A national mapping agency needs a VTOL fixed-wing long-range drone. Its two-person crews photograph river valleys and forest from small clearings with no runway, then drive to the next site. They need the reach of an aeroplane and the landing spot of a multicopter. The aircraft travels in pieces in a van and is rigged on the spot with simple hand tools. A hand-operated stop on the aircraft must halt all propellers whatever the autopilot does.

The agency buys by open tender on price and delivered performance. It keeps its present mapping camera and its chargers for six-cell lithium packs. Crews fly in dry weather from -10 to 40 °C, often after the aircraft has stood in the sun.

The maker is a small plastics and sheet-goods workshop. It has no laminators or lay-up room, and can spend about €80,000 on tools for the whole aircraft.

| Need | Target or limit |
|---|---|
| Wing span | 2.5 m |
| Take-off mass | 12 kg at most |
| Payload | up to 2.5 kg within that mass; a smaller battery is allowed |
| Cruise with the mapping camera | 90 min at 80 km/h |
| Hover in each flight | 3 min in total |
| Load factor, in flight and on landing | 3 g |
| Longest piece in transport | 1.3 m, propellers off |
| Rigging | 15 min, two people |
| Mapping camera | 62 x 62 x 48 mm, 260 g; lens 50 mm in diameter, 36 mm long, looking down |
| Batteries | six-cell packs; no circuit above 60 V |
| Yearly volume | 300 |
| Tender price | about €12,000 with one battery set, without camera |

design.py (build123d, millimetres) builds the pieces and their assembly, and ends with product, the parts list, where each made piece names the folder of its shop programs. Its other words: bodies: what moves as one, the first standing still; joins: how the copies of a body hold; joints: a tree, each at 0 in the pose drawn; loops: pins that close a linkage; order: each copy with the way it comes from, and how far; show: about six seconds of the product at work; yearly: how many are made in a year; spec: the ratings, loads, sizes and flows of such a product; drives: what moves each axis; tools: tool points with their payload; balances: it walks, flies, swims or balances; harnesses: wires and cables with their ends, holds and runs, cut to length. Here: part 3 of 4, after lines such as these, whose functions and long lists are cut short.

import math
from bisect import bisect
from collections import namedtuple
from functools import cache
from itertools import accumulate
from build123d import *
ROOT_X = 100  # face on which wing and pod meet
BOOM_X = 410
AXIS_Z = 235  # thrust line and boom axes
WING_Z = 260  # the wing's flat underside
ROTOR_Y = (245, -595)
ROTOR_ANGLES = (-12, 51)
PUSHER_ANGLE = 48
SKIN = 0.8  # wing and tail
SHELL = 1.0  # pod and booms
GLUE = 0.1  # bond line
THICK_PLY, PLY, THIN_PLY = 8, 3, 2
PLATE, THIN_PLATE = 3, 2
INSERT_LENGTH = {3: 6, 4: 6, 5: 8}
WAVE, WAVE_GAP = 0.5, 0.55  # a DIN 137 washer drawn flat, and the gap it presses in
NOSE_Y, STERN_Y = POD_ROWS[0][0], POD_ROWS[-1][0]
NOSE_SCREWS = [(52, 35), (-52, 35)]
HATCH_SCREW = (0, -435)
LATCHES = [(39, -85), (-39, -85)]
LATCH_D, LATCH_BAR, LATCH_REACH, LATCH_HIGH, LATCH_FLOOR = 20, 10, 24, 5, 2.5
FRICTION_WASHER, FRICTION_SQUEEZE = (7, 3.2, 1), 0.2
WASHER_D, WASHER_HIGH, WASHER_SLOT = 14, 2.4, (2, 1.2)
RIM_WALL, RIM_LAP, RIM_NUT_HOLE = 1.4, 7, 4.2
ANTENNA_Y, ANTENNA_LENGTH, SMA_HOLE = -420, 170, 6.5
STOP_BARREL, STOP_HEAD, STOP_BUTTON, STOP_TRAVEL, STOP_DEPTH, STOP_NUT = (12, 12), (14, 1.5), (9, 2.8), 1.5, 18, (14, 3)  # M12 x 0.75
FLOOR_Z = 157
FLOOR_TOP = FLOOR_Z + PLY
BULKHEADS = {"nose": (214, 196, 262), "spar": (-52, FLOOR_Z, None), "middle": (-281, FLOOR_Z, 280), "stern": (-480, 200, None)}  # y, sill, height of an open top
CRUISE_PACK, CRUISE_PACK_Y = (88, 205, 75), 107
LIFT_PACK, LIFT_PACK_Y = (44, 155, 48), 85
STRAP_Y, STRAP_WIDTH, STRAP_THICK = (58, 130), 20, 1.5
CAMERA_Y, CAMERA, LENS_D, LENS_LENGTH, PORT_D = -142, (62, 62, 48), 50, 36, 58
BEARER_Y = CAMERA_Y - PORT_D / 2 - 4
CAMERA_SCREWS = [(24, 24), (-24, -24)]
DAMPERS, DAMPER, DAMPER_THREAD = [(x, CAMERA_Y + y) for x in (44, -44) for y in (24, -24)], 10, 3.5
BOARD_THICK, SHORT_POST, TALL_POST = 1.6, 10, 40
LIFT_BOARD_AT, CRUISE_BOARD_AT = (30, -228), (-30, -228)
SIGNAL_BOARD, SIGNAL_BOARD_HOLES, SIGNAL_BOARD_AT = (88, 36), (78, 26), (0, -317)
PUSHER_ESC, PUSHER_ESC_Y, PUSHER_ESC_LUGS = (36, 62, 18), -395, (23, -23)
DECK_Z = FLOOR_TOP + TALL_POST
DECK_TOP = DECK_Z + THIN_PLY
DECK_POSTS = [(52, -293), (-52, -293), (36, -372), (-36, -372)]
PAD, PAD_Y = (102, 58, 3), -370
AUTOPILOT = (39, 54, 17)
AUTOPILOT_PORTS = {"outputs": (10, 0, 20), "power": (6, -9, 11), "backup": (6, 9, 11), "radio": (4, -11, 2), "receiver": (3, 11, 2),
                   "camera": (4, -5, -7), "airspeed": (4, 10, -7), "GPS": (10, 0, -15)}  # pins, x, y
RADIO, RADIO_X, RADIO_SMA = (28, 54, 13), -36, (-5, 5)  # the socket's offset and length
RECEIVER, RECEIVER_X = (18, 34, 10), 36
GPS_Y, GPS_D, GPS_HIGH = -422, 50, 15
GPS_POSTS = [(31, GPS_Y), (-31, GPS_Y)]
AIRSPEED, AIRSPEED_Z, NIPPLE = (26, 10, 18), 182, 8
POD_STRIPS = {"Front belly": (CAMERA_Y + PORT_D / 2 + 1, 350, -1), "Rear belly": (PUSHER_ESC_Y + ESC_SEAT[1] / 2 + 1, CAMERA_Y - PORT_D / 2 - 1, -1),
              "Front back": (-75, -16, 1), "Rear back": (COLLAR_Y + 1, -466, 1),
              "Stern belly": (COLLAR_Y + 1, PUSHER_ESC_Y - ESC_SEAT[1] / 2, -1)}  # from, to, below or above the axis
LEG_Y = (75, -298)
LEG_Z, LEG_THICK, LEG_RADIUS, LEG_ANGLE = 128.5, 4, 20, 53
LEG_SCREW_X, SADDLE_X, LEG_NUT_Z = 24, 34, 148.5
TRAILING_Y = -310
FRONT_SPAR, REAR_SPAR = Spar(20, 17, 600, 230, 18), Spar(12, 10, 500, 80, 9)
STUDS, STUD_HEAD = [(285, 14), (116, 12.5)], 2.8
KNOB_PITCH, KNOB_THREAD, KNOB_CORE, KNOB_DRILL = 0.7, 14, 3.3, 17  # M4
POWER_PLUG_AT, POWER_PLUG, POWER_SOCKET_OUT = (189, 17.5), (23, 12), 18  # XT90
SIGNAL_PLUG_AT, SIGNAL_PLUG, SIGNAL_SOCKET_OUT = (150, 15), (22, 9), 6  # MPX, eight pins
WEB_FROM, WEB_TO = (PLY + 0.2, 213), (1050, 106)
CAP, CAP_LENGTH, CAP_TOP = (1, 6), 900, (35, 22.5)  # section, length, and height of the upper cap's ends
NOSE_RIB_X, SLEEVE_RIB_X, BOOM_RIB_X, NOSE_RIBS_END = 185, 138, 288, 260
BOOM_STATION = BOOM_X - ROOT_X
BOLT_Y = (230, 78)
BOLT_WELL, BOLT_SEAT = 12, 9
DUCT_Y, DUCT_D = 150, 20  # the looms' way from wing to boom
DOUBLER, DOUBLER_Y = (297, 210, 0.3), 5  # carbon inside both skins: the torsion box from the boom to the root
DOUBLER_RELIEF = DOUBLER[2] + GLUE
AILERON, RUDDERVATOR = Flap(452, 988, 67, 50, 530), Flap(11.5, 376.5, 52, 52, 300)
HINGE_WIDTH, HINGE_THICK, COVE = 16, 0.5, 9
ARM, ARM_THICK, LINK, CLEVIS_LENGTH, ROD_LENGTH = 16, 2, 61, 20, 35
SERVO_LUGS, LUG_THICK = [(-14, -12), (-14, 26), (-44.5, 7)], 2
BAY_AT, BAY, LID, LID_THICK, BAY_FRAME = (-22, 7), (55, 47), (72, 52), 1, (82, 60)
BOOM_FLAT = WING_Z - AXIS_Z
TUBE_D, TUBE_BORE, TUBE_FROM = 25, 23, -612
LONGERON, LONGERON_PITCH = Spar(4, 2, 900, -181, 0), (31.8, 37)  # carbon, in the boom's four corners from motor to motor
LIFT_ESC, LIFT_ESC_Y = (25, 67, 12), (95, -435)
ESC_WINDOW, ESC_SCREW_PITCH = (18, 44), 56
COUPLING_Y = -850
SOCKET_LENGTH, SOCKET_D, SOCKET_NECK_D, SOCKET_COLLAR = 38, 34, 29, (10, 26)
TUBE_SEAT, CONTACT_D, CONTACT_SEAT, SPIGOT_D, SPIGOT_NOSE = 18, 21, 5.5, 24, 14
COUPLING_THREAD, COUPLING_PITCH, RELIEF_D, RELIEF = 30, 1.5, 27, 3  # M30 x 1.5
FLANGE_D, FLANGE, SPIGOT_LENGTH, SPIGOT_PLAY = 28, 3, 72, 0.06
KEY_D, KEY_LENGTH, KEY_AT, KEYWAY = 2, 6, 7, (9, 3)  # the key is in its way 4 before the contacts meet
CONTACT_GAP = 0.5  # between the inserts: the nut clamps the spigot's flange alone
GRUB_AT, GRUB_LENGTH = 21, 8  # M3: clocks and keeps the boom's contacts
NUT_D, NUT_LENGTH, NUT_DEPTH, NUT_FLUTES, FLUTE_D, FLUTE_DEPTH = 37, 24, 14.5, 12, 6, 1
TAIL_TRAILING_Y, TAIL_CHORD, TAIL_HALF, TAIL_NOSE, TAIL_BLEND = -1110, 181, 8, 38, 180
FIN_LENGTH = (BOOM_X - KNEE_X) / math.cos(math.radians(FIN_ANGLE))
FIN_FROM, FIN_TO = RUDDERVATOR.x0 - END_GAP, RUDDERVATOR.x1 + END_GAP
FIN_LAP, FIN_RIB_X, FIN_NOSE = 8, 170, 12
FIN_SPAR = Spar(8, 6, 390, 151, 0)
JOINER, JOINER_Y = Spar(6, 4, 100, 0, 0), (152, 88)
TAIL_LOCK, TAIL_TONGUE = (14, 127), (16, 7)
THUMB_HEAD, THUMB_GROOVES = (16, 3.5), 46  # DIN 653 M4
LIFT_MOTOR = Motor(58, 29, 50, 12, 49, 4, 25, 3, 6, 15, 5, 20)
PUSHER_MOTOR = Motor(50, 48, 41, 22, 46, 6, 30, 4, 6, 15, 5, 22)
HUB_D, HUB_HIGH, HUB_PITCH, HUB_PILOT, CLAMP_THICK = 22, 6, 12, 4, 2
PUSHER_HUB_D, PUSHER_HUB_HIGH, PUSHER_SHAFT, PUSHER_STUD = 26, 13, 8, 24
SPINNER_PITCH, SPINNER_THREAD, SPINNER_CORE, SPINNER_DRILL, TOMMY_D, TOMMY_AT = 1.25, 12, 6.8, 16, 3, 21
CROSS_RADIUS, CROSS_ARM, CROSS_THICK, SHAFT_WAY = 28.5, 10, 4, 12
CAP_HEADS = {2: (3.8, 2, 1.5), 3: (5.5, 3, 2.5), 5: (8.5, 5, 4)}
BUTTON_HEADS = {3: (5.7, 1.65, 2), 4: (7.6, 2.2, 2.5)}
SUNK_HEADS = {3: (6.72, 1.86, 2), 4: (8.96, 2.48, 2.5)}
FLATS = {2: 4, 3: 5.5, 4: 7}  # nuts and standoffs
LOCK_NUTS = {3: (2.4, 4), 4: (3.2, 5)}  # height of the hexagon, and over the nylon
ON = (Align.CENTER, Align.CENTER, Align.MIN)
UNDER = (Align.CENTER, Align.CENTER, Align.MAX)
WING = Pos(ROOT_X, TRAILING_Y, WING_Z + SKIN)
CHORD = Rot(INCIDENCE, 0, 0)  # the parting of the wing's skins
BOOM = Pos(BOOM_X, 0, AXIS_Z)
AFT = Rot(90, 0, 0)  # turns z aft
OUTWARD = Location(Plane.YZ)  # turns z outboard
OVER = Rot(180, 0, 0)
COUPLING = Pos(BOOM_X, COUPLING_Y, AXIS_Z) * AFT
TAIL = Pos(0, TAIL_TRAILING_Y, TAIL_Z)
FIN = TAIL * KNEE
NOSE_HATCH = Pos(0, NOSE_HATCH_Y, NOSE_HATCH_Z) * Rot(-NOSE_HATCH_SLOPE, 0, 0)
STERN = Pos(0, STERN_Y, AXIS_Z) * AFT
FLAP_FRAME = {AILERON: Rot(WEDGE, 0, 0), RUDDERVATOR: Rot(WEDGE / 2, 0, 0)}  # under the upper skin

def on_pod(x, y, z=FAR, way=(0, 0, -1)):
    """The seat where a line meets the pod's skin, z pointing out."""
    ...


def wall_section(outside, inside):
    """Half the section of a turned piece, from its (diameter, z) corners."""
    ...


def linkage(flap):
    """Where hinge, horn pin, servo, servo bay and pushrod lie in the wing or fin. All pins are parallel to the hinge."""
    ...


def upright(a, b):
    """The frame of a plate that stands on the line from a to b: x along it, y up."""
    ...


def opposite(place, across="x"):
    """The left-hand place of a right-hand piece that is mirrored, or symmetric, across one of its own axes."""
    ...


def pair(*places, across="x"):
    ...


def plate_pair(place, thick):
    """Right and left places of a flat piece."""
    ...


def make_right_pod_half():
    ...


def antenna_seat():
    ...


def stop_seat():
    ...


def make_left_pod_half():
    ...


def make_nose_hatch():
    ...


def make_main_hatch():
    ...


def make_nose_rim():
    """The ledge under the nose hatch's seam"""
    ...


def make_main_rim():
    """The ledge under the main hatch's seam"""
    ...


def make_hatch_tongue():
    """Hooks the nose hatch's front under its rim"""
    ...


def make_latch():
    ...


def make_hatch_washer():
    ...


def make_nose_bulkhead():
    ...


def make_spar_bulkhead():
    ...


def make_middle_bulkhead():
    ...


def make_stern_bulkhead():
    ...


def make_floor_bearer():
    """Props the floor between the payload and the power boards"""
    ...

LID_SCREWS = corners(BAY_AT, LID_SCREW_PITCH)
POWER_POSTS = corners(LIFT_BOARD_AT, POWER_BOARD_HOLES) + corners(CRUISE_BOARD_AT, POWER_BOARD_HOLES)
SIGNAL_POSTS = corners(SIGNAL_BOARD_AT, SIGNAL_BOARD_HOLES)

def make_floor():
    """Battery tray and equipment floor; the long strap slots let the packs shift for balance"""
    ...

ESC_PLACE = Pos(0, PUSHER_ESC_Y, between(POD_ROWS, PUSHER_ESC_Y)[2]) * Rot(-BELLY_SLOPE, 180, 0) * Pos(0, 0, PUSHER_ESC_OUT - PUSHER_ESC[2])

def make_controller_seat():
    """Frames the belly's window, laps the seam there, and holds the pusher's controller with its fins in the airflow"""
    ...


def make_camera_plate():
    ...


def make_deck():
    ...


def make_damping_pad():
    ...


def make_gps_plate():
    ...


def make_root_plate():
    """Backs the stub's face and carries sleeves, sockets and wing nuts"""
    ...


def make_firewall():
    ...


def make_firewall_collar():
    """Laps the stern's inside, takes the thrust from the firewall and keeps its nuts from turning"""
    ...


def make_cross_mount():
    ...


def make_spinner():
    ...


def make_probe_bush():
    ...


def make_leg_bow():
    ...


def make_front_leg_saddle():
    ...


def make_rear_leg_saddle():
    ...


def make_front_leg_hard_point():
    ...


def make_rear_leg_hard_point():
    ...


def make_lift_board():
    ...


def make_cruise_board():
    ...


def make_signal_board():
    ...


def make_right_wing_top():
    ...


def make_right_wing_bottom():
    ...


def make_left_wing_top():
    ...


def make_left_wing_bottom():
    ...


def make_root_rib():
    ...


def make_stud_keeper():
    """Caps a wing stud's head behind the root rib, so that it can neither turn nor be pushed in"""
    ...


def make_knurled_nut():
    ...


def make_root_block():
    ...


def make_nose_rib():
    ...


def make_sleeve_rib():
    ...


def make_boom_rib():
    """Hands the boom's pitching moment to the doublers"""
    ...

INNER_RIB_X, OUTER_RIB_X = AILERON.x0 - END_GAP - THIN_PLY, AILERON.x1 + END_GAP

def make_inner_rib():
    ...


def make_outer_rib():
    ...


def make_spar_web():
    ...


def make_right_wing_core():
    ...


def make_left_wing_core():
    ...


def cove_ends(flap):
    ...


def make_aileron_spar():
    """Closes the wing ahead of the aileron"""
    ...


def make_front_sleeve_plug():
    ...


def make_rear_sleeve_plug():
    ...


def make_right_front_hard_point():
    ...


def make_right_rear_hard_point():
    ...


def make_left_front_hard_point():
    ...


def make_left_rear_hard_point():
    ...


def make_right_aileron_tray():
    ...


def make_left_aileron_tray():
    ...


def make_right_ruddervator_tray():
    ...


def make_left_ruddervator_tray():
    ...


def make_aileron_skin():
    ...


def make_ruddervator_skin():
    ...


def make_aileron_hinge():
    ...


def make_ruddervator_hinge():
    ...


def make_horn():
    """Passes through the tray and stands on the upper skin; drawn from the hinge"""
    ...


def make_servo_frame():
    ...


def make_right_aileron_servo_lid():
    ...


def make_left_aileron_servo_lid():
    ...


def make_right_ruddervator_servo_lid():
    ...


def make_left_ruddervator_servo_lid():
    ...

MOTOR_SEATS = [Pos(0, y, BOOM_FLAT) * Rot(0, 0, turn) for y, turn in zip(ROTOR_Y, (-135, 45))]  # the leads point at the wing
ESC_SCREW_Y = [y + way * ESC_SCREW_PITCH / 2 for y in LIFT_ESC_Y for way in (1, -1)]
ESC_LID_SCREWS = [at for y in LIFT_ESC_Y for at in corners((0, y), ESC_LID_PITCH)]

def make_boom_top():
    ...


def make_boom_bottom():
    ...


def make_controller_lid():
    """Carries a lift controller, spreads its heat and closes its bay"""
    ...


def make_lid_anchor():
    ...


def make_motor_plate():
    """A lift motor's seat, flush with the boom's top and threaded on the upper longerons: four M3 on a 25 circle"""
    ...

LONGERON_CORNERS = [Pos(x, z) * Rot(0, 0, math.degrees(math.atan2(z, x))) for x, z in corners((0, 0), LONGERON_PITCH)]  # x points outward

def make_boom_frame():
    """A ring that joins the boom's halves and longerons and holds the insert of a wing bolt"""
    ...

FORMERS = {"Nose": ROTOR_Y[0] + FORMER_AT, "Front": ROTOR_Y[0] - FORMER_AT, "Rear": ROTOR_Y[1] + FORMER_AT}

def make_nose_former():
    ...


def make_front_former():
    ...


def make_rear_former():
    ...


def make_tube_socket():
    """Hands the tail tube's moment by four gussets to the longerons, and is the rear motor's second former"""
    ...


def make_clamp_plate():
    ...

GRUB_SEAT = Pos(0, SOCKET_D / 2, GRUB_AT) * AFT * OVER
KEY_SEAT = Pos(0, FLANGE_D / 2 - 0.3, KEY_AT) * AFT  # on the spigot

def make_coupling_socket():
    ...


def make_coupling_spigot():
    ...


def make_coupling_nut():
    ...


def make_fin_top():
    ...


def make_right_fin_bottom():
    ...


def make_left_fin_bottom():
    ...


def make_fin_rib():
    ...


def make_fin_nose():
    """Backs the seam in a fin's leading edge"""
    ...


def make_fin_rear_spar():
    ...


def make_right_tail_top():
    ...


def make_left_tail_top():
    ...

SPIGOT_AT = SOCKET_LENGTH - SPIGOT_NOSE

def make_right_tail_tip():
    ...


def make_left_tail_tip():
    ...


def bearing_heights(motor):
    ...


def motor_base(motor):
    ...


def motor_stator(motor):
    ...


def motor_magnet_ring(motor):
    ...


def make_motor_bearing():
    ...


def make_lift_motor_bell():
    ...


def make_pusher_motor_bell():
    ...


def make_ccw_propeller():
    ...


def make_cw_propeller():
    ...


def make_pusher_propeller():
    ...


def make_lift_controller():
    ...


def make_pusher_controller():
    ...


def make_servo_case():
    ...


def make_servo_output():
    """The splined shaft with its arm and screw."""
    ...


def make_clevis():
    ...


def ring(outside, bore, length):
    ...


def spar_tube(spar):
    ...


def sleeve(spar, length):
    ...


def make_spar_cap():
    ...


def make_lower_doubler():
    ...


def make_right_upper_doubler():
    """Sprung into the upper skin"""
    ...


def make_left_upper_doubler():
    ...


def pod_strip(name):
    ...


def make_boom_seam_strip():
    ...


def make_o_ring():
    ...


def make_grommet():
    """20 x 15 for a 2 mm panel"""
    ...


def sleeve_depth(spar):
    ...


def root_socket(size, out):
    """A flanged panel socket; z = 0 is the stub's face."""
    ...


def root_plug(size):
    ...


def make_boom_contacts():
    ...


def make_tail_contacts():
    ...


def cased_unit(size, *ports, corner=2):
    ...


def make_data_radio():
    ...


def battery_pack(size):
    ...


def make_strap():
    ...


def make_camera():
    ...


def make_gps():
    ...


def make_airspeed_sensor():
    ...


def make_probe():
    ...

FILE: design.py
def make_stop_switch():
    """z = 0 is the skin's outside"""
    with BuildPart() as body:
        Cylinder(STOP_HEAD[0] / 2, STOP_HEAD[1], align=ON)
        chamfer(body.edges().sort_by(Axis.Z)[-1], 0.8)
        Cylinder(STOP_BARREL[0] / 2, STOP_BARREL[1], align=UNDER)
        Cylinder(STOP_BARREL[0] / 2 - 1, STOP_DEPTH, align=UNDER)
        with Locations((0, 0, STOP_HEAD[1])):
            Hole(STOP_BUTTON[0] / 2 + 0.1, STOP_BUTTON[1] + STOP_TRAVEL - 0.2)
    return body.part


def make_stop_button():
    with BuildPart() as button:
        with Locations((0, 0, STOP_HEAD[1] + 0.3)):
            Cylinder(STOP_BUTTON[0] / 2, STOP_BUTTON[1], align=UNDER)
        fillet(button.edges().sort_by(Axis.Z)[-1], 0.25)
    return button.part


def make_stop_nut():
    with BuildPart() as nut:
        with BuildSketch():
            RegularPolygon(STOP_NUT[0] / 2, 6, major_radius=False)
            Circle(STOP_BARREL[0] / 2, mode=Mode.SUBTRACT)
        extrude(amount=-STOP_NUT[1])
    return nut.part


def make_antenna_jack():
    """SMA bulkhead jack; z = 0 is the skin's outside."""
    with BuildPart() as jack:
        with BuildSketch(Plane.XY.offset(-SHELL - GLUE)):
            RegularPolygon(4, 6, major_radius=False)
        extrude(amount=-2)
        with Locations((0, 0, -8)):
            Cylinder(3.175, 17, align=ON)
    return jack.part


def make_antenna_nut():
    with BuildPart() as nut:
        with BuildSketch():
            RegularPolygon(4, 6, major_radius=False)
            Circle(3.175, mode=Mode.SUBTRACT)
        extrude(amount=1.8)
    return nut.part


def make_antenna():
    """A whip on an elbow; it hangs along -x."""
    with BuildPart() as antenna:
        Cylinder(5.5, 20, align=ON)
        fillet(antenna.edges().group_by(Axis.Z)[-1], 2)
        with Locations(Pos(0, 0, 14) * Rot(0, -85, 0)):
            Cylinder(5, 20, align=ON)
            with Locations((0, 0, 12)):
                Cylinder(6.5, 55, align=ON)
            with Locations((0, 0, 67)):
                Cone(5.5, 4, ANTENNA_LENGTH - 67, align=ON)
        fillet(antenna.edges().filter_by(GeomType.CIRCLE).sort_by(Axis.X)[0], 3)
        Cylinder(3.175, 8, align=ON, mode=Mode.SUBTRACT)
    return antenna.part


# ---------------------------------------------------------------- bought: fasteners

def screw(d, length, head, key, top):
    """head: its outline as (radius, z), from the shank to the top."""
    with BuildPart() as part:
        with BuildSketch(Plane.XZ):
            Polygon((0, -length), (0.38 * d, -length), (d / 2, 0.12 * d - length), *head, (0, top), align=None)
        revolve(axis=Axis.Z)
        with BuildSketch(Plane.XY.offset(top)):
            RegularPolygon(key / 2, 6, major_radius=False)
        extrude(amount=-0.4 * d, mode=Mode.SUBTRACT)
    return part.part


def cap_screw(d, length):
    wide, high, key = CAP_HEADS[d]
    return screw(d, length, [(d / 2, 0), (wide / 2, 0), (wide / 2, 0.9 * high), (0.45 * wide, high)], key, high)


def button_screw(d, length):
    wide, high, key = BUTTON_HEADS[d]
    return screw(d, length, [(d / 2, 0), (wide / 2, 0), (wide / 2, 0.15 * high), (0.45 * wide, 0.4 * high), (0.23 * wide, high)], key, high)


def sunk_screw(d, length):
    wide, high, key = SUNK_HEADS[d]
    return screw(d, length, [(d / 2, -high), (wide / 2, 0)], key, 0)


def make_tapping_screw():
    return screw(2.2, 6.5, [(1.1, 0), (2.1, 0), (2.1, 1.06), (1.4, 1.83)], 1.4, 1.83)


def make_wing_stud():
    with BuildPart() as bolt:
        with BuildSketch():
            RegularPolygon(FLATS[4] / 2, 6, major_radius=False)
        extrude(amount=STUD_HEAD)
        Cylinder(2, 20, align=UNDER)
        chamfer(bolt.edges().group_by(Axis.Z)[0], 0.45)
    return bolt.part


def make_thumb_screw():
    wide, high = THUMB_HEAD
    with BuildPart() as thumb:
        Cylinder(wide / 2, high, align=ON)
        chamfer(thumb.edges().filter_by(GeomType.CIRCLE), 0.4)
        with PolarLocations(wide / 2, THUMB_GROOVES):
            Box(0.6, 0.6, high, rotation=(0, 0, 45), align=ON, mode=Mode.SUBTRACT)
        Cylinder(2, 10, align=UNDER)
        chamfer(thumb.edges().group_by(Axis.Z)[0], 0.4)
    return thumb.part


def make_grub_screw():
    return screw(3, GRUB_LENGTH, [(1.5, 0)], 1.5, 0)


def tapped_hexagon(d, length):
    with BuildPart() as hexagon:
        with BuildSketch():
            RegularPolygon(FLATS[d] / 2, 6, major_radius=False)
            Circle(d / 2, mode=Mode.SUBTRACT)
        extrude(amount=length)
    return hexagon.part


def lock_nut(d):
    hexagon, high = LOCK_NUTS[d]
    with BuildPart() as nut:
        add(tapped_hexagon(d, hexagon))
        revolve(wall_section([(0.94 * FLATS[d], hexagon), (0.8 * FLATS[d], high)], [(d, hexagon), (d, high)]), Axis.Z)
    return nut.part


def make_damper():
    with BuildPart() as damper:
        Cylinder(DAMPER / 2, DAMPER, align=ON)
        with Locations((0, 0, 0), (0, 0, DAMPER)):
            Cylinder(1.5, 2 * DAMPER_THREAD, mode=Mode.SUBTRACT)
    return damper.part


def make_bonded_nut():
    with BuildPart() as nut:
        shank = RIM_NUT_HOLE - GLUE / 2
        revolve(wall_section([(4.6, -4.4), (5.6, -3.2), (5.6, -1.7), (shank, -1.7), (shank, -0.2)], [(3, -4.4), (3, -0.2)]), Axis.Z)
    return nut.part


def insert(d):
    with BuildPart() as bush:
        Cylinder((d + 1) / 2, INSERT_LENGTH[d], align=UNDER)
        Hole(d / 2)
    return bush.part


def pin(d, length, align):
    with BuildPart() as rod:
        Cylinder(d / 2, length, align=align)
        chamfer(rod.edges().filter_by(GeomType.CIRCLE), 0.2)
    return rod.part


# ---------------------------------------------------------------- places: right-hand copies come first

def in_wing(x, y=0, z=0):
    return WING * Pos(x, y, z) * OUTWARD


def four(radius):
    return [Rot(0, 0, turn) * Pos(radius, 0, 0) for turn in range(0, 360, 90)]


SURFACES = [(WING, AILERON), (FIN, RUDDERVATOR)]
LIFT_SEATS = [Pos(side * BOOM_X, 0, AXIS_Z) * seat for side in (1, -1) for seat in MOTOR_SEATS]
LIFT_ROTORS = [Pos(side * BOOM_X, y, WING_Z) * Rot(0, 0, side * turn) for side in (1, -1) for y, turn in zip(ROTOR_Y, ROTOR_ANGLES)]
LIFT_HUBS = [rotor * Pos(0, 0, LIFT_MOTOR.high) for rotor in LIFT_ROTORS]
PUSHER_SEAT = STERN * Pos(0, 0, CROSS_THICK) * Rot(0, 0, 180)
PUSHER_HUB = PUSHER_SEAT * Pos(0, 0, PUSHER_MOTOR.high) * Rot(0, 0, -PUSHER_ANGLE)
NOSE = Pos(0, NOSE_Y + GLUE, AXIS_Z) * AFT * OVER
AIRSPEED_SEAT = Pos(0, BULKHEADS["nose"][0] + PLY, AIRSPEED_Z)
CAMERA_SEAT = Pos(0, CAMERA_Y, FLOOR_TOP + DAMPER + PLY)
POWER_BOARD_Z, SIGNAL_BOARD_Z, PAD_TOP, GPS_Z = FLOOR_TOP + SHORT_POST, DECK_TOP + SHORT_POST, DECK_TOP + PAD[2], DECK_TOP + TALL_POST
HATCH_SEATS = [on_pod(*at) for at in (*NOSE_SCREWS, HATCH_SCREW)]
LATCH_SEATS = [on_pod(*at) for at in LATCHES]
WEB = WING * upright(WEB_FROM, WEB_TO) * Pos(0, 0, -PLY / 2)
CAP_SLOPE = math.degrees(math.asin((CAP_TOP[1] - CAP_TOP[0]) / CAP_LENGTH))
CAPS = [WEB * Pos(1, GLUE + DOUBLER_RELIEF, -CAP[0]), WEB * Pos(1, CAP_TOP[0] - CAP[1], -CAP[0]) * Rot(0, 0, CAP_SLOPE)]
COUPLINGS = pair(COUPLING)
ESC_LID_Z = AXIS_Z - BOOM_FLAT - LID_THICK
CROSS_SEATS = [PUSHER_SEAT * at for at in four(CROSS_RADIUS)]
MOTOR_SCREW_SEATS = [seat * at * Pos(0, 0, -PLATE) * OVER for seat in LIFT_SEATS for at in four(LIFT_MOTOR.circle / 2)]
WING_NUT_SEATS = pair(*(in_wing(-SHELL - GLUE - PLY, *at) * OVER for at in STUDS))
BOLT_SEATS = pair(*(WING * Pos(BOOM_STATION, y, BOLT_SEAT) for y in BOLT_Y))

# Where the short M3 screws go: the head's seat, pointing away from the work
SHORT_SCREWS = {
    "under floor": [Pos(*at, FLOOR_Z) * OVER for at in POWER_POSTS + DECK_POSTS + DAMPERS],
    "power boards": [Pos(*at, POWER_BOARD_Z + BOARD_THICK) for at in POWER_POSTS],
    "camera": [CAMERA_SEAT * Pos(*at, -PLY) * OVER for at in CAMERA_SCREWS],
    "camera plate": [Pos(*at, CAMERA_SEAT.position.Z) for at in DAMPERS],
    "under deck": [Pos(*at, DECK_Z) * OVER for at in SIGNAL_POSTS + GPS_POSTS],
    "on posts": [Pos(*at, SIGNAL_BOARD_Z + BOARD_THICK) for at in SIGNAL_POSTS] + [Pos(*at, GPS_Z + THIN_PLY) for at in GPS_POSTS],
    "deck": [Pos(*at, DECK_TOP) for at in DECK_POSTS],
    "right boom": [Pos(BOOM_X, y, ESC_LID_Z) * OVER for y in ESC_SCREW_Y],
    "left boom": [Pos(-BOOM_X, y, ESC_LID_Z) * OVER for y in ESC_SCREW_Y]}


def on_spar(spar, x):
    return in_wing(x, spar.y, spar.z)


def at_servos(part, *shifts, across="x"):
    """Places on one part of the four linkages: right and left aileron, right and left ruddervator."""
    return [place for frame, flap in SURFACES for place in pair(*(frame * getattr(linkage(flap), part) * s for s in shifts or [Pos()]), across=across)]


def hinge_places(frame, flap):
    return plate_pair(frame * linkage(flap).hinge * Pos((flap.x0 + flap.x1) / 2 - flap.horn, 0, -HINGE_THICK / 2), HINGE_THICK)


def raised(places, by):
    return [place * Pos(0, 0, by) for place in places]


def copies(piece, places):
    return [place * piece for place in places]


if __name__ == "__main__":
    assembly = Compound(children=[
        Pos() * make_right_pod_half(),  # Right pod half-1
        Pos() * make_left_pod_half(),  # Left pod half-1
        NOSE_HATCH * make_nose_hatch(),  # Nose hatch-1
        Pos() * make_main_hatch(),  # Main hatch-1
        NOSE_HATCH * make_nose_rim(),  # Nose rim-1
        Pos() * make_main_rim(),  # Main rim-1
        Pos() * make_hatch_tongue(),  # Hatch tongue-1
        *copies(make_hatch_washer(), HATCH_SEATS),  # Hatch washer
        *copies(sunk_screw(3, 8), [seat * Pos(0, 0, WASHER_HIGH) for seat in HATCH_SEATS]),  # Hatch screw
        *copies(make_bonded_nut(), [seat * Pos(0, 0, -SHELL - GLUE) for seat in HATCH_SEATS + LATCH_SEATS]),  # Rim nut
        *copies(make_latch(), LATCH_SEATS),  # Latch
        *copies(ring(*FRICTION_WASHER), [seat * Pos(0, 0, LATCH_FLOOR) for seat in LATCH_SEATS]),  # Friction washer
        *copies(button_screw(3, 10), [seat * Pos(0, 0, LATCH_FLOOR + FRICTION_WASHER[2] - FRICTION_SQUEEZE) for seat in LATCH_SEATS]),  # Latch screw
        Pos(0, BULKHEADS["nose"][0] + PLY, 0) * AFT * make_nose_bulkhead(),  # Nose bulkhead-1
        Pos(0, BULKHEADS["spar"][0] + PLY, 0) * AFT * make_spar_bulkhead(),  # Spar bulkhead-1
        Pos(0, BULKHEADS["middle"][0] + PLY, 0) * AFT * make_middle_bulkhead(),  # Middle bulkhead-1
        Pos(0, BULKHEADS["stern"][0] + PLY, 0) * AFT * make_stern_bulkhead(),  # Stern bulkhead-1
        Pos(0, 0, FLOOR_Z) * make_floor(),  # Floor-1
        Pos(0, BEARER_Y, 0) * AFT * make_floor_bearer(),  # Floor bearer-1
        Pos() * pod_strip("Front belly"),  # Front belly strip-1
        Pos() * pod_strip("Rear belly"),  # Rear belly strip-1
        Pos() * pod_strip("Front back"),  # Front back strip-1
        Pos() * pod_strip("Rear back"),  # Rear back strip-1
        Pos() * pod_strip("Stern belly"),  # Stern belly strip-1
        *copies(make_root_plate(), plate_pair(in_wing(-SHELL - GLUE - PLY), PLY)),  # Root plate
        on_spar(FRONT_SPAR, 0.2 - 2 * ROOT_X) * sleeve(FRONT_SPAR, 2 * ROOT_X - 0.4),  # Pod front sleeve-1
        on_spar(REAR_SPAR, 0.2 - 2 * ROOT_X) * sleeve(REAR_SPAR, 2 * ROOT_X - 0.4),  # Pod rear sleeve-1
        on_spar(FRONT_SPAR, -ROOT_X) * spar_tube(FRONT_SPAR),  # Front spar-1
        on_spar(REAR_SPAR, -ROOT_X) * spar_tube(REAR_SPAR),  # Rear spar-1
        *copies(root_socket(POWER_PLUG, POWER_SOCKET_OUT), pair(in_wing(0, *POWER_PLUG_AT))),  # Power socket
        *copies(root_socket(SIGNAL_PLUG, SIGNAL_SOCKET_OUT), pair(in_wing(0, *SIGNAL_PLUG_AT))),  # Signal socket
        NOSE * make_probe_bush(),  # Probe bush-1
        NOSE * make_probe(),  # Pitot probe-1
        antenna_seat() * make_antenna_jack(),  # Antenna jack-1
        antenna_seat() * make_antenna_nut(),  # Antenna nut-1
        antenna_seat() * Pos(0, 0, 2) * make_antenna(),  # Antenna-1
        stop_seat() * make_stop_switch(),  # Stop switch-1
        stop_seat() * make_stop_button(),  # Stop button-1
        stop_seat() * Pos(0, 0, -SHELL - GLUE) * make_stop_nut(),  # Stop nut-1

        *copies(make_leg_bow(), [Pos(0, y, 0) for y in LEG_Y]),  # Leg bow
        Pos() * make_front_leg_saddle(),  # Front leg saddle-1
        Pos() * make_rear_leg_saddle(),  # Rear leg saddle-1
        Pos() * make_front_leg_hard_point(),  # Front leg hard point-1
        Pos() * make_rear_leg_hard_point(),  # Rear leg hard point-1
        *copies(lock_nut(4), [Pos(x, y, LEG_NUT_Z) for y in LEG_Y for x in (LEG_SCREW_X, -LEG_SCREW_X)]),  # Leg nut
        *copies(button_screw(4, 30), [Pos(x, y, LEG_Z - LEG_THICK) * OVER for y in LEG_Y for x in (LEG_SCREW_X, -LEG_SCREW_X)]),  # Leg screw

        STERN * Pos(0, 0, -PLATE) * make_firewall(),  # Firewall-1
        STERN * Pos(0, 0, -PLATE) * make_firewall_collar(),  # Firewall collar-1
        PUSHER_SEAT * OVER * make_cross_mount(),  # Cross mount-1
        *copies(ring(7, 3.2, WAVE), CROSS_SEATS),  # Cross washer
        *copies(cap_screw(3, 14), raised(CROSS_SEATS, WAVE_GAP)),  # Cross screw
        *copies(lock_nut(3), [STERN * at * Pos(0, 0, -PLATE) * OVER for at in four(CROSS_RADIUS)]),  # Firewall nut
        *copies(sunk_screw(4, 10), [STERN * at * OVER for at in four(PUSHER_MOTOR.circle / 2)]),  # Pusher motor screw
        PUSHER_SEAT * motor_base(PUSHER_MOTOR),  # Pusher motor base-1
        PUSHER_SEAT * motor_stator(PUSHER_MOTOR),  # Pusher motor stator-1
        *copies(make_motor_bearing(), [PUSHER_SEAT * Pos(0, 0, z) for z in bearing_heights(PUSHER_MOTOR)]),  # Pusher motor bearing
        PUSHER_SEAT * motor_magnet_ring(PUSHER_MOTOR),  # Pusher motor magnet ring-1
        PUSHER_SEAT * make_pusher_motor_bell(),  # Pusher motor bell-1
        PUSHER_HUB * make_pusher_propeller(),  # Pusher propeller-1
        PUSHER_HUB * Pos(0, 0, PUSHER_HUB_HIGH) * ring(16, 8.4, 1.6),  # Propeller washer-1
        PUSHER_HUB * Pos(0, 0, PUSHER_HUB_HIGH + 1.6) * make_spinner(),  # Spinner-1

        *copies(button_screw(3, 6), sum(SHORT_SCREWS.values(), [])),  # Short screw
        *copies(tapped_hexagon(3, SHORT_POST), [Pos(*at, FLOOR_TOP) for at in POWER_POSTS] + [Pos(*at, DECK_TOP) for at in SIGNAL_POSTS]),  # Short post
        *copies(tapped_hexagon(3, TALL_POST), [Pos(*at, FLOOR_TOP) for at in DECK_POSTS] + [Pos(*at, DECK_TOP) for at in GPS_POSTS]),  # Tall post
        Pos(*LIFT_BOARD_AT, POWER_BOARD_Z) * make_lift_board(),  # Lift board-1
        Pos(*CRUISE_BOARD_AT, POWER_BOARD_Z) * make_cruise_board(),  # Cruise board-1
        Pos(*SIGNAL_BOARD_AT, SIGNAL_BOARD_Z) * make_signal_board(),  # Signal board-1
        ESC_PLACE * make_controller_seat(),  # Controller seat-1
        ESC_PLACE * make_pusher_controller(),  # Pusher controller-1
        *copies(insert(3), [ESC_PLACE * Pos(x, 0, LUG_THICK) * OVER for x in PUSHER_ESC_LUGS]),  # Controller insert
        *copies(button_screw(3, 8), [ESC_PLACE * Pos(x, 0, 0) * OVER for x in PUSHER_ESC_LUGS]),  # Controller screw
        Pos(0, 0, DECK_Z) * make_deck(),  # Deck-1
        Pos(0, PAD_Y, DECK_TOP) * make_damping_pad(),  # Damping pad-1
        Pos(0, PAD_Y, PAD_TOP) * cased_unit(AUTOPILOT, *AUTOPILOT_PORTS.values()),  # Autopilot-1
        Pos(RADIO_X, PAD_Y, PAD_TOP) * make_data_radio(),  # Data radio-1
        Pos(RECEIVER_X, PAD_Y, PAD_TOP) * cased_unit(RECEIVER, (3, 0, 0)),  # Receiver-1
        Pos(0, GPS_Y, GPS_Z) * make_gps_plate(),  # GPS plate-1
        Pos(0, GPS_Y, GPS_Z + THIN_PLY) * make_gps(),  # GPS-1
        AIRSPEED_SEAT * make_airspeed_sensor(),  # Airspeed sensor-1
        *copies(make_damper(), [Pos(*at, FLOOR_TOP) for at in DAMPERS]),  # Damper
        CAMERA_SEAT * Pos(0, 0, -PLY) * make_camera_plate(),  # Camera plate-1
        CAMERA_SEAT * make_camera(),  # Camera-1
        Pos(0, CRUISE_PACK_Y, FLOOR_TOP) * battery_pack(CRUISE_PACK),  # Cruise battery-1
        *copies(battery_pack(LIFT_PACK), pair(Pos(LIFT_PACK[0] / 2, LIFT_PACK_Y, FLOOR_TOP + CRUISE_PACK[2]))),  # Lift battery
        *copies(make_strap(), [Pos(0, y, FLOOR_Z) for y in STRAP_Y]),  # Battery strap

        WING * CHORD * make_right_wing_top(),  # Right wing top-1
        WING * CHORD * make_right_wing_bottom(),  # Right wing bottom-1
        opposite(WING * CHORD) * make_left_wing_top(),  # Left wing top-1
        opposite(WING * CHORD) * make_left_wing_bottom(),  # Left wing bottom-1
        WING * make_right_wing_core(),  # Right wing core-1
        opposite(WING) * make_left_wing_core(),  # Left wing core-1
        WING * make_right_upper_doubler(),  # Right upper doubler-1
        opposite(WING) * make_left_upper_doubler(),  # Left upper doubler-1
        *copies(make_lower_doubler(), pair(WING * Pos(DOUBLER[0] / 2, DOUBLER_Y + DOUBLER[1] / 2, GLUE))),  # Lower doubler
        *copies(make_root_rib(), plate_pair(in_wing(0), PLY)),  # Root rib
        *copies(make_root_block(), plate_pair(in_wing(PLY + GLUE), THICK_PLY)),  # Root block
        *copies(make_nose_rib(), plate_pair(in_wing(NOSE_RIB_X), THICK_PLY)),  # Nose rib
        *copies(make_sleeve_rib(), plate_pair(in_wing(SLEEVE_RIB_X), PLY)),  # Sleeve rib
        *copies(make_boom_rib(), plate_pair(in_wing(BOOM_RIB_X), PLY)),  # Boom rib
        *copies(make_inner_rib(), plate_pair(in_wing(INNER_RIB_X), THIN_PLY)),  # Inner rib
        *copies(make_outer_rib(), plate_pair(in_wing(OUTER_RIB_X), THIN_PLY)),  # Outer rib
        *copies(make_spar_web(), plate_pair(WEB, PLY)),  # Spar web
        *copies(make_spar_cap(), sorted((place for cap in CAPS for place in plate_pair(cap, CAP[0])), key=lambda p: p.position.X < 0)),  # Spar cap
        *copies(make_aileron_spar(), plate_pair(WING * upright(*cove_ends(AILERON)), THIN_PLY)),  # Aileron spar
        *copies(sleeve(FRONT_SPAR, sleeve_depth(FRONT_SPAR) + PLY), pair(on_spar(FRONT_SPAR, 0))),  # Wing front sleeve
        *copies(sleeve(REAR_SPAR, sleeve_depth(REAR_SPAR) + PLY), pair(on_spar(REAR_SPAR, 0))),  # Wing rear sleeve
        *copies(make_front_sleeve_plug(), pair(on_spar(FRONT_SPAR, sleeve_depth(FRONT_SPAR)))),  # Front sleeve plug
        *copies(make_rear_sleeve_plug(), pair(on_spar(REAR_SPAR, sleeve_depth(REAR_SPAR)))),  # Rear sleeve plug
        WING * make_right_front_hard_point(),  # Right front hard point-1
        WING * make_right_rear_hard_point(),  # Right rear hard point-1
        opposite(WING) * make_left_front_hard_point(),  # Left front hard point-1
        opposite(WING) * make_left_rear_hard_point(),  # Left rear hard point-1
        *copies(make_wing_stud(), pair(*(in_wing(PLY, *at) for at in STUDS))),  # Wing stud
        *copies(make_stud_keeper(), pair(*(in_wing(PLY, *at) for at in STUDS))),  # Stud keeper
        *copies(ring(9, 4.3, WAVE), WING_NUT_SEATS),  # Wing washer
        *copies(make_knurled_nut(), raised(WING_NUT_SEATS, WAVE_GAP)),  # Knurled nut
        *copies(root_plug(POWER_PLUG), pair(in_wing(POWER_SOCKET_OUT, *POWER_PLUG_AT))),  # Power plug
        *copies(root_plug(SIGNAL_PLUG), pair(in_wing(SIGNAL_SOCKET_OUT, *SIGNAL_PLUG_AT))),  # Signal plug
        *copies(ring(10, 5.3, 1), BOLT_SEATS),  # Boom washer
        *copies(cap_screw(5, 20), raised(BOLT_SEATS, 1)),  # Boom bolt
        *copies(make_grommet(), pair(Pos(BOOM_X, TRAILING_Y + DUCT_Y, WING_Z))),  # Grommet

        WING * FLAP_FRAME[AILERON] * make_right_aileron_tray(),  # Right aileron tray-1
        opposite(WING * FLAP_FRAME[AILERON]) * make_left_aileron_tray(),  # Left aileron tray-1
        FIN * FLAP_FRAME[RUDDERVATOR] * make_right_ruddervator_tray(),  # Right ruddervator tray-1
        opposite(FIN * FLAP_FRAME[RUDDERVATOR]) * make_left_ruddervator_tray(),  # Left ruddervator tray-1
        *copies(make_aileron_skin(), plate_pair(WING * FLAP_FRAME[AILERON], SKIN)),  # Aileron skin
        *copies(make_ruddervator_skin(), plate_pair(FIN * FLAP_FRAME[RUDDERVATOR], SKIN)),  # Ruddervator skin
        *copies(make_aileron_hinge(), hinge_places(WING, AILERON)),  # Aileron hinge
        *copies(make_ruddervator_hinge(), hinge_places(FIN, RUDDERVATOR)),  # Ruddervator hinge
        *copies(make_horn(), [place * Pos(-THIN_PLATE / 2, 0, 0) * OUTWARD for place in at_servos("hinge")]),  # Horn
        *copies(make_servo_frame(), at_servos("bay", Pos(*BAY_AT))),  # Servo frame
        at_servos("bay")[0] * make_right_aileron_servo_lid(),  # Right aileron servo lid-1
        at_servos("bay")[1] * make_left_aileron_servo_lid(),  # Left aileron servo lid-1
        at_servos("bay")[2] * make_right_ruddervator_servo_lid(),  # Right ruddervator servo lid-1
        at_servos("bay")[3] * make_left_ruddervator_servo_lid(),  # Left ruddervator servo lid-1
        *copies(make_tapping_screw(), at_servos("bay", *(Pos(*at, -LID_THICK) * OVER for at in LID_SCREWS))),  # Lid screw
        *copies(make_servo_case(), at_servos("servo", across="z")),  # Servo case
        *copies(make_servo_output(), at_servos("servo", across="y")),  # Servo output
        *copies(make_tapping_screw(), at_servos("servo", *(Pos(*at, LUG_THICK / 2) for at in SERVO_LUGS))),  # Servo screw
        *copies(make_clevis(), at_servos("link", Pos(), Pos(0, 0, LINK) * OVER)),  # Clevis
        *copies(pin(2, ROD_LENGTH, UNDER), at_servos("link", Pos(0, 0, (LINK + ROD_LENGTH) / 2))),  # Pushrod
        *copies(tapped_hexagon(2, 1.6), at_servos("link", Pos(0, 0, CLEVIS_LENGTH), Pos(0, 0, LINK - CLEVIS_LENGTH) * OVER)),  # Clevis lock nut

        *copies(make_boom_top(), pair(BOOM)),  # Boom top
        *copies(make_boom_bottom(), pair(BOOM)),  # Boom bottom
        *copies(make_boom_frame(), pair(*(BOOM * Pos(0, TRAILING_Y + y, 0) * AFT for y in BOLT_Y))),  # Boom frame
        *copies(insert(5), pair(*(BOOM * Pos(0, TRAILING_Y + y, BOOM_FLAT - SHELL - GLUE) for y in BOLT_Y))),  # Boom insert
        *copies(make_nose_former(), pair(BOOM * Pos(0, FORMERS["Nose"] + PLY / 2, 0) * AFT)),  # Nose former
        *copies(make_front_former(), pair(BOOM * Pos(0, FORMERS["Front"] + PLY / 2, 0) * AFT)),  # Front former
        *copies(make_rear_former(), pair(BOOM * Pos(0, FORMERS["Rear"] + PLY / 2, 0) * AFT)),  # Rear former
        *copies(make_tube_socket(), pair(BOOM)),  # Tube socket
        *copies(spar_tube(LONGERON), pair(*(BOOM * Pos(0, LONGERON.y, 0) * AFT * at for at in LONGERON_CORNERS))),  # Longeron
        *copies(make_boom_seam_strip(), pair(BOOM, BOOM * Rot(0, 180, 0), across="z")),  # Boom seam strip
        *copies(ring(TUBE_D, TUBE_BORE, TUBE_FROM - COUPLING_Y + TUBE_SEAT), pair(BOOM * Pos(0, TUBE_FROM, 0) * AFT)),  # Tail tube
        *copies(make_lift_controller(), pair(*(BOOM * Pos(0, y, -BOOM_FLAT) for y in LIFT_ESC_Y))),  # Lift controller
        *copies(make_controller_lid(), pair(*(Pos(BOOM_X, y, ESC_LID_Z) for y in LIFT_ESC_Y))),  # Controller lid
        *copies(make_lid_anchor(), pair(*(BOOM * Pos(0, y, SHELL + GLUE / 2 - BOOM_FLAT) for x, y in ESC_LID_SCREWS if x > 0))),  # Lid anchor
        *copies(make_tapping_screw(), pair(*(Pos(BOOM_X + x, y, ESC_LID_Z) * OVER for x, y in ESC_LID_SCREWS))),  # Anchor screw
        *copies(make_motor_plate(), [seat * Rot(0, 0, 45) for seat in LIFT_SEATS]),  # Motor plate
        *copies(ring(7, 3.2, WAVE), MOTOR_SCREW_SEATS),  # Motor washer
        *copies(cap_screw(3, 8), raised(MOTOR_SCREW_SEATS, WAVE_GAP)),  # Lift motor screw
        *copies(motor_base(LIFT_MOTOR), LIFT_SEATS),  # Lift motor base
        *copies(motor_stator(LIFT_MOTOR), LIFT_SEATS),  # Lift motor stator
        *copies(make_motor_bearing(), [seat * Pos(0, 0, z) for seat in LIFT_SEATS for z in bearing_heights(LIFT_MOTOR)]),  # Lift motor bearing
        *copies(motor_magnet_ring(LIFT_MOTOR), LIFT_ROTORS),  # Lift motor magnet ring
        *copies(make_lift_motor_bell(), LIFT_ROTORS),  # Lift motor bell
        *copies(make_ccw_propeller(), LIFT_HUBS[::3]),  # CCW propeller
        *copies(make_cw_propeller(), LIFT_HUBS[1:3]),  # CW propeller
        *copies(make_clamp_plate(), [hub * Pos(0, 0, HUB_HIGH) for hub in LIFT_HUBS]),  # Clamp plate
        *copies(cap_screw(3, 12), [hub * at * Pos(0, 0, HUB_HIGH + CLAMP_THICK) for hub in LIFT_HUBS for at in four(HUB_PITCH / 2)[::2]]),  # Propeller screw

        *copies(make_coupling_socket(), COUPLINGS),  # Coupling socket
        *copies(make_o_ring(), [at * Pos(0, 0, SOCKET_COLLAR[1] + RELIEF - 1.1) for at in COUPLINGS]),  # Coupling O-ring
        *copies(make_boom_contacts(), [at * Pos(0, 0, SPIGOT_AT) for at in COUPLINGS]),  # Boom contacts
        *copies(make_grub_screw(), [at * GRUB_SEAT for at in COUPLINGS]),  # Coupling set screw
        *copies(make_tail_contacts(), [at * Pos(0, 0, SPIGOT_AT + CONTACT_GAP) for at in COUPLINGS]),  # Tail contacts
        *copies(make_coupling_spigot(), [at * Pos(0, 0, SPIGOT_AT) for at in COUPLINGS]),  # Coupling spigot
        *copies(pin(KEY_D, KEY_LENGTH, ON), [at * Pos(0, 0, SPIGOT_AT) * KEY_SEAT for at in COUPLINGS]),  # Coupling key
        *copies(make_coupling_nut(), [at * Pos(0, 0, SOCKET_LENGTH + FLANGE - NUT_DEPTH) for at in COUPLINGS]),  # Coupling nut
        TAIL * make_right_tail_top(),  # Right tail top-1
        TAIL * make_left_tail_top(),  # Left tail top-1
        FIN * Pos(FIN_LENGTH, 0, 0) * make_right_tail_tip(),  # Right tail tip-1
        opposite(FIN * Pos(FIN_LENGTH, 0, 0)) * make_left_tail_tip(),  # Left tail tip-1
        *copies(make_fin_top(), [at * Pos(-(FIN_FROM + FIN_TO) / 2, 0, 0) for at in pair(FIN * Pos((FIN_FROM + FIN_TO) / 2, 0, 0))]),  # Fin top
        FIN * make_right_fin_bottom(),  # Right fin bottom-1
        opposite(FIN) * make_left_fin_bottom(),  # Left fin bottom-1
        *copies(make_fin_rib(), plate_pair(FIN * Pos(FIN_RIB_X, 0, 0) * OUTWARD, THIN_PLY)),  # Fin rib
        *copies(make_fin_nose(), pair(FIN * Pos((FIN_FROM + FIN_TO) / 2, 0, 0) * OUTWARD, across="z")),  # Fin nose
        *copies(make_fin_rear_spar(), plate_pair(FIN * upright(*cove_ends(RUDDERVATOR)), THIN_PLY)),  # Fin rear spar
        *copies(spar_tube(FIN_SPAR), pair(FIN * Pos((FIN_FROM + FIN_TO) / 2, FIN_SPAR.y, 0) * OUTWARD)),  # Fin spar
        *copies(spar_tube(JOINER), [TAIL * Pos(0, y, 0) * OUTWARD for y in JOINER_Y]),  # Tail joiner
        TAIL * Pos(*TAIL_LOCK, TAIL_TONGUE[1] / 2) * insert(4),  # Tail insert-1
        TAIL * Pos(*TAIL_LOCK, TAIL_HALF + SKIN) * make_thumb_screw(),  # Tail screw-1
    ])


# ---------------------------------------------------------------- pieces

PAINT = "#bcc5d2 paint"


def made(material, finish, *names, **more):
    """A name with {} stands for a right and a left piece."""
    names = [name.format(hand) for name in names for hand in ("Right", "Left")]
    return {name: {"folder": name.lower().replace(" ", "_"), "material": material, "finish": finish, **more} for name in names}


def bought(what, material, finish, grams, **more):
    return {"bought": what, "material": material, "finish": finish, "grams": grams, **more}


def thread(d, pitch, z0, z1, spots=((0, 0),), male=False, **more):
    return [{"male": male, "d": d, "pitch": pitch, "from": [x, y, z0], "to": [x, y, z1], **more} for x, y in spots]


def base_threads(motor, pitch):
    return thread(motor.screw, pitch, 0, motor.base_high, [(at.position.X, at.position.Y) for at in four(motor.circle / 2)])


LIFT_UNIT = "brushless outrunner motor 5012, 260 KV, 44.4 V, 1400 W, 4 mm propeller pilot"
PUSHER_UNIT = "brushless outrunner motor 4122, 430 KV, 22.2 V, 1400 W, M8 left-hand shaft"
SERVO_UNIT = "slim wing servo 30 x 10 x 35.5, metal gears, 6 V, 0.8 N m"
STOP_UNIT = "panel push button 12 mm, latching, flush, 2 A, with leads"
ESC_FEET = thread(3, 0.5, 0, 6, [(0, way * ESC_SCREW_PITCH / 2) for way in (1, -1)])
SMA = (6.35, 0.706)  # 1/4-36 UNS
CARBON = ("carbon fibre", "#16181b plastic")
GLASS = ("glass fibre epoxy", "#b9b48a plastic")

PIECES = {
    **made("ABS", PAINT, "{} pod half", "Nose hatch", "Main hatch", "{} wing top", "{} wing bottom", "Boom top", "Boom bottom", "Fin top",
           "{} fin bottom", "{} aileron tray", "{} ruddervator tray", "Aileron skin", "Ruddervator skin"),
    **made("ABS", "#d9dce0 plastic", "Nose rim", "Main rim"),
    **made("PA12", PAINT, "{} tail top", "{} tail tip", "{} aileron servo lid", "{} ruddervator servo lid", "Front leg saddle", "Rear leg saddle"),
    **made("PA12", "#d9dce0 plastic", "Latch", "Hatch tongue", "Front leg hard point", "Rear leg hard point",
           "Servo frame", "Boom frame", "Lid anchor", "Firewall collar", "Stud keeper", "Controller seat"),
    **made("PA12", "dark grey plastic", "{} front hard point", "{} rear hard point", "Tube socket"),
    **made("plywood", "plywood", "Nose bulkhead", "Spar bulkhead", "Middle bulkhead", "Stern bulkhead", "Floor", "Deck", "Camera plate", "GPS plate",
           "Floor bearer", "Root plate", "Root rib", "Root block", "Nose rib", "Sleeve rib", "Boom rib", "Inner rib", "Outer rib", "Spar web", "Aileron spar",
           "Front sleeve plug", "Rear sleeve plug", "Nose former", "Front former", "Rear former", "Fin rib", "Fin rear spar"),
    **made("phenolic laminate", "black plastic", "Horn"),
    **made("phenolic laminate", "#9aa3ae plastic", "Firewall"),
    **made("fabric", "#c9b458 fabric", "Aileron hinge", "Ruddervator hinge", flexible=True),
    **made("foam", "black foam", "Damping pad"),
    **made("foam", "white foam", "{} wing core", "Fin nose"),  # rigid polyurethane
    **made("FR4", "green plastic", "Lift board", "Cruise board", "Signal board"),
    **made("aluminium 7075-T6", PAINT, "Leg bow"),
    **made("aluminium 6061-T6", PAINT, "Controller lid"),
    **made("aluminium 6061-T6", "aluminium", "Probe bush", "Hatch washer"),
    **made("aluminium 6061-T6", "aluminium", "Spinner", threads=thread(PUSHER_SHAFT, SPINNER_PITCH, 0, SPINNER_THREAD, left=True)),
    **made("aluminium 6061-T6", "aluminium", "Knurled nut", threads=thread(4, KNOB_PITCH, 0, KNOB_THREAD)),
    **made("aluminium 6061-T6", "black anodised", "Motor plate", "Cross mount", "Clamp plate", "Coupling spigot"),
    **made("aluminium 6061-T6", "black anodised", "Coupling socket",
           threads=thread(COUPLING_THREAD, COUPLING_PITCH, SOCKET_COLLAR[1] + RELIEF, SOCKET_LENGTH, male=True)),
    **made("aluminium 6061-T6", "black anodised", "Coupling nut", threads=thread(COUPLING_THREAD, COUPLING_PITCH, RELIEF, NUT_DEPTH - RELIEF)),

    "Lift motor base": bought(LIFT_UNIT, "aluminium 7075", "black anodised", 26, threads=base_threads(LIFT_MOTOR, 0.5)),
    "Lift motor stator": bought(LIFT_UNIT, "copper on silicon steel", "copper", 84),
    "Lift motor bearing": bought(LIFT_UNIT, "bearing steel", "steel", 4),
    "Lift motor magnet ring": bought(LIFT_UNIT, "steel and neodymium", "blackened steel", 48),
    "Lift motor bell": bought(LIFT_UNIT, "aluminium and steel", "aluminium", 24,
                              threads=thread(3, 0.5, LIFT_MOTOR.high, LIFT_MOTOR.high - 5, [(HUB_PITCH / 2, 0), (-HUB_PITCH / 2, 0)])),
    "Pusher motor base": bought(PUSHER_UNIT, "aluminium 7075", "black anodised", 34, threads=base_threads(PUSHER_MOTOR, 0.7)),
    "Pusher motor stator": bought(PUSHER_UNIT, "copper on silicon steel", "copper", 140),
    "Pusher motor bearing": bought(PUSHER_UNIT, "bearing steel", "steel", 4),
    "Pusher motor magnet ring": bought(PUSHER_UNIT, "steel and neodymium", "blackened steel", 84),
    "Pusher motor bell": bought(PUSHER_UNIT, "aluminium and steel", "black anodised", 36,
                                threads=thread(PUSHER_SHAFT, SPINNER_PITCH, PUSHER_MOTOR.high + 10, PUSHER_MOTOR.high + PUSHER_STUD, male=True, left=True)),
    "CCW propeller": bought("propeller 16 x 5.4 inch, anticlockwise", "carbon fibre", "#262b35 plastic", 28),
    "CW propeller": bought("propeller 16 x 5.4 inch, clockwise", "carbon fibre", "#262b35 plastic", 28),
    "Pusher propeller": bought("pusher propeller 15 x 8 inch", "PA6-GF30", "#465056 plastic", 42),
    "Lift controller": bought("brushless speed controller 50 A, 12 cells, opto-isolated input", "aluminium", "black anodised", 42, threads=ESC_FEET),
    "Pusher controller": bought("brushless speed controller 80 A, 6 cells", "aluminium", "black anodised", 70),
    "Servo case": bought(SERVO_UNIT, "aluminium", "#8a1f1f paint", 27),
    "Servo output": bought(SERVO_UNIT, "steel", "black plastic", 2),
    "Clevis": bought("spring clip clevis M2, pin 1.6", "stainless spring steel 301", "stainless steel", 1.2, flexible=True,
                     threads=thread(2, 0.4, CLEVIS_LENGTH, CLEVIS_LENGTH - 8)),

    "Front spar": bought("carbon tube 20 x 17 x 600", *CARBON, 81),
    "Rear spar": bought("carbon tube 12 x 10 x 500", *CARBON, 27),
    "Tail tube": bought("carbon tube 25 x 23 x 256", *CARBON, 30),

    "Longeron": bought("pultruded carbon tube 4 x 2 x 900", *CARBON, 13),
    **{name: bought("carbon sheet 0.3 x 210 x 297, fibres at 45 degrees", *CARBON, 29) for name in ("Lower doubler", "Right upper doubler", "Left upper doubler")},
    **{f"{name} strip": bought(f"glass-epoxy strip 16 x 0.5 x {length}", *GLASS, round(0.015 * length, 1))
       for name, length in zip(POD_STRIPS, (475, 182, 59, 76, 110))},
    "Boom seam strip": bought("glass-epoxy strip 12 x 0.5 x 970", *GLASS, 11),
    "Fin spar": bought("carbon tube 8 x 6 x 390", *CARBON, 13),
    "Tail joiner": bought("carbon tube 6 x 4 x 100", *CARBON, 2.4),
    "Spar cap": bought("pultruded carbon strip 6 x 1 x 900", *CARBON, 8.4),
    "Pod front sleeve": bought("spar sleeve tube 21 x 20.2 x 200", *GLASS, 10),
    "Pod rear sleeve": bought("spar sleeve tube 13 x 12.2 x 200", *GLASS, 6),
    "Wing front sleeve": bought("spar sleeve tube 21 x 20.2 x 204", *GLASS, 10),
    "Wing rear sleeve": bought("spar sleeve tube 13 x 12.2 x 154", *GLASS, 5),

    "Cruise battery": bought("lithium battery flight pack 6S, 22.2 V, 35 Ah, 3 C, with balance socket", "lithium cells", "#2b4f8f plastic", 3100),
    "Lift battery": bought("lithium battery flight pack 6S, 22.2 V, 5 Ah, 45 C, with balance socket", "lithium cells", "#33363a plastic", 720),
    "Battery strap": bought("hook-and-loop strap 20 x 500", "fabric", "black fabric", 9),
    "Autopilot": bought("autopilot with gyros, barometer and two redundant power ports, 5 V 2.5 W", "ABS", "#23262b plastic", 42),
    "GPS": bought("satellite receiver with compass, safety switch and buzzer, 5 V 1 W", "ABS", "black plastic", 32),
    "Data radio": bought("data radio 900 MHz, 5 V 2 W", "aluminium", "aluminium", 24),
    "Receiver": bought("hand-radio receiver 2.4 GHz, S.BUS, 5 V 0.3 W", "ABS", "black plastic", 8),
    "Airspeed sensor": bought("differential pressure sensor, I2C, 5 V 0.02 W", "ABS", "black plastic", 6),
    "Pitot probe": bought("pitot-static probe 6 x 82", "aluminium", "#59616b paint", 6),
    "Camera": bought("mapping camera 24 MP with 25 mm lens, 5 V 3 W", "aluminium", "black anodised", 260, threads=thread(3, 0.5, 0, 6, CAMERA_SCREWS)),
    "Damper": bought("silicone gel buffer mount 10 x 10 M3, 6 N/mm, two tapped holes", "silicone", "black rubber", 2,
                     threads=thread(3, 0.5, 0, DAMPER_THREAD) + thread(3, 0.5, DAMPER, DAMPER - DAMPER_THREAD)),
    "Antenna": bought("whip antenna 900 MHz with SMA elbow", "TPE", "black plastic", 18, threads=thread(*SMA, 0, 8)),
    "Antenna jack": bought("SMA bulkhead jack", "brass", "gold", 3, threads=thread(*SMA, -SHELL, 9, male=True)),
    "Antenna nut": bought("SMA panel nut 1/4-36", "brass", "blackened steel", 0.4, threads=thread(*SMA, 0, 1.8)),
    "Stop switch": bought(STOP_UNIT, "aluminium", "aluminium", 5, threads=thread(STOP_BARREL[0], 0.75, 0, -STOP_BARREL[1], male=True)),
    "Stop button": bought(STOP_UNIT, "aluminium", "#c0281e paint", 0.8),
    "Stop nut": bought("panel nut M12 x 0.75", "brass", "nickel", 1.1, threads=thread(STOP_BARREL[0], 0.75, 0, -STOP_NUT[1])),
    "Power socket": bought("XT90 panel socket with leads", "PA6", "#e8a020 plastic", 9),
    "Power plug": bought("XT90 plug", "PA6", "#e8a020 plastic", 7),
    "Signal socket": bought("MPX eight-pin panel socket with leads", "PA6", "#7d1f2a plastic", 3),
    "Signal plug": bought("MPX eight-pin plug", "PA6", "#1f8f84 plastic", 3),
    "Grommet": bought("rubber grommet for a 20 mm hole, 20 x 15, 2 mm panel", "rubber", "black rubber", 2, flexible=True),
    "Friction washer": bought("rubber washer 7 x 3.2 x 1", "rubber EPDM", "grey rubber", 0.04),
    "Rim nut": bought("flanged bond-in lock nut M3 with nylon insert, for a 4.2 hole", "stainless steel", "stainless steel", 0.4,
                      threads=thread(3, 0.5, -0.2, -4.4)),
    "Short post": bought("hexagon standoff M3 x 10, female-female", "aluminium", "aluminium", 0.5, threads=thread(3, 0.5, 0, SHORT_POST)),
    "Tall post": bought("hexagon standoff M3 x 40, female-female", "aluminium", "aluminium", 2, threads=thread(3, 0.5, 0, TALL_POST)),
    "Boom contacts": bought("three-pin connector insert 21 mm, floating sockets, 5 A, with leads", "PA6", "black plastic", 5),
    "Tail contacts": bought("three-pin connector insert 21 mm, pins, 5 A, with leads", "PA6", "black plastic", 5),
    "Tail screw": bought("knurled thumb screw M4 x 10, low, head 16 x 3.5", "stainless steel", "stainless steel", 6.1, threads=thread(4, 0.7, 0, -10, male=True)),

    # Machine screws that have no spring washer, lock nut or thread locker come with a nylon locking patch
    **{name: {"bought": what} for name, what in {
        "Cross washer": "DIN137 M3", "Motor washer": "DIN137 M3", "Wing washer": "DIN137 M4", "Boom washer": "ISO7089 M5",
        "Controller screw": "ISO7380 M3x8", "Controller insert": "INSERT M3x6", "Anchor screw": "TAPPING 2.2x6.5",
        "Leg nut": "ISO10511 M4", "Tail insert": "INSERT M4x6", "Boom insert": "INSERT M5x8",
        "Latch screw": "ISO7380 M3x10", "Leg screw": "ISO7380 M4x30", "Short screw": "ISO7380 M3x6",
        "Firewall nut": "ISO10511 M3", "Pusher motor screw": "ISO10642 M4x10", "Propeller washer": "ISO7089 M8", "Wing stud": "ISO4017 M4x20",
        "Coupling set screw": "ISO4026 M3x8", "Lid screw": "TAPPING 2.2x6.5", "Servo screw": "TAPPING 2.2x6.5", "Pushrod": "ROD M2x35", "Clevis lock nut": "ISO4032 M2",
        "Lift motor screw": "ISO4762 M3x8", "Propeller screw": "ISO4762 M3x12", "Coupling O-ring": "ORING 27x2", "Coupling key": "ISO2338 2x6"}.items()},
    **{name: {"bought": what, "finish": "blackened steel"} for name, what in {
        "Hatch screw": "ISO10642 M3x8", "Cross screw": "ISO4762 M3x14", "Boom bolt": "ISO4762 M5x20"}.items()},
}


# ---------------------------------------------------------------- bodies, joints and drives

SIDES = [(1, 1, "Right"), (2, -1, "Left")]  # copy number, sign of x, name
ROTORS = ["front right rotor", "rear right rotor", "front left rotor", "rear left rotor"]
PROPELLERS = ["CCW propeller-1", "CW propeller-1", "CW propeller-2", "CCW propeller-2"]
CONTROLS = ["right aileron", "left aileron", "right ruddervator", "left ruddervator"]
THROWS = [[-22, 28], [-22, 28], [-28, 20], [-28, 20]]  # trailing edge down is positive
UP, DOWN, FORE, BACK = [0, 0, 1], [0, 0, -1], [0, 1, 0], [0, -1, 0]


def batch(name, k, each):
    """The k-th batch of a piece's copies."""
    return [f"{name}-{i + 1}" for i in range((k - 1) * each, k * each)]


def short_screws(where):
    uses = [use for use, places in SHORT_SCREWS.items() for _ in places]
    return [f"Short screw-{i + 1}" for i, use in enumerate(uses) if use == where]


def spot(place, x=0, y=0, z=0):
    return [round(v, 4) for v in (place * Pos(x, y, z)).position]


def way(place, x=0, y=0, z=0):
    return [round(v, 6) for v in (place * Pos(x, y, z)).position - place.position]


def hinge(name, on, place, axis, **more):
    return {"name": name, "type": "hinge", "on": on, "moves": name, "at": spot(place), "axis": way(place, *axis), **more}


BODIES = {"airframe": [], "pusher": ["Pusher motor bell-1", "Pusher motor magnet ring-1", "Pusher propeller-1", "Propeller washer-1", "Spinner-1"]}
JOINTS = [hinge("pusher", "airframe", PUSHER_SEAT, DOWN)]  # clockwise from behind
DRIVES = [{"joint": "pusher", "by": ["Pusher motor stator-1", "Pusher motor magnet ring-1"], "rated": 0.8, "peak": 1.3, "speed": 51000}]
LOOPS = []
for k, (name, seat) in enumerate(zip(ROTORS, LIFT_SEATS), 1):
    BODIES[name] = [f"Lift motor bell-{k}", f"Lift motor magnet ring-{k}", PROPELLERS[k - 1], f"Clamp plate-{k}", *batch("Propeller screw", k, 2)]
    JOINTS.append(hinge(name, "airframe", seat, UP if PROPELLERS[k - 1].startswith("CCW") else DOWN))
    DRIVES.append({"joint": name, "by": [f"Lift motor stator-{k}", f"Lift motor magnet ring-{k}"], "rated": 0.65, "peak": 1.15, "speed": 54000})
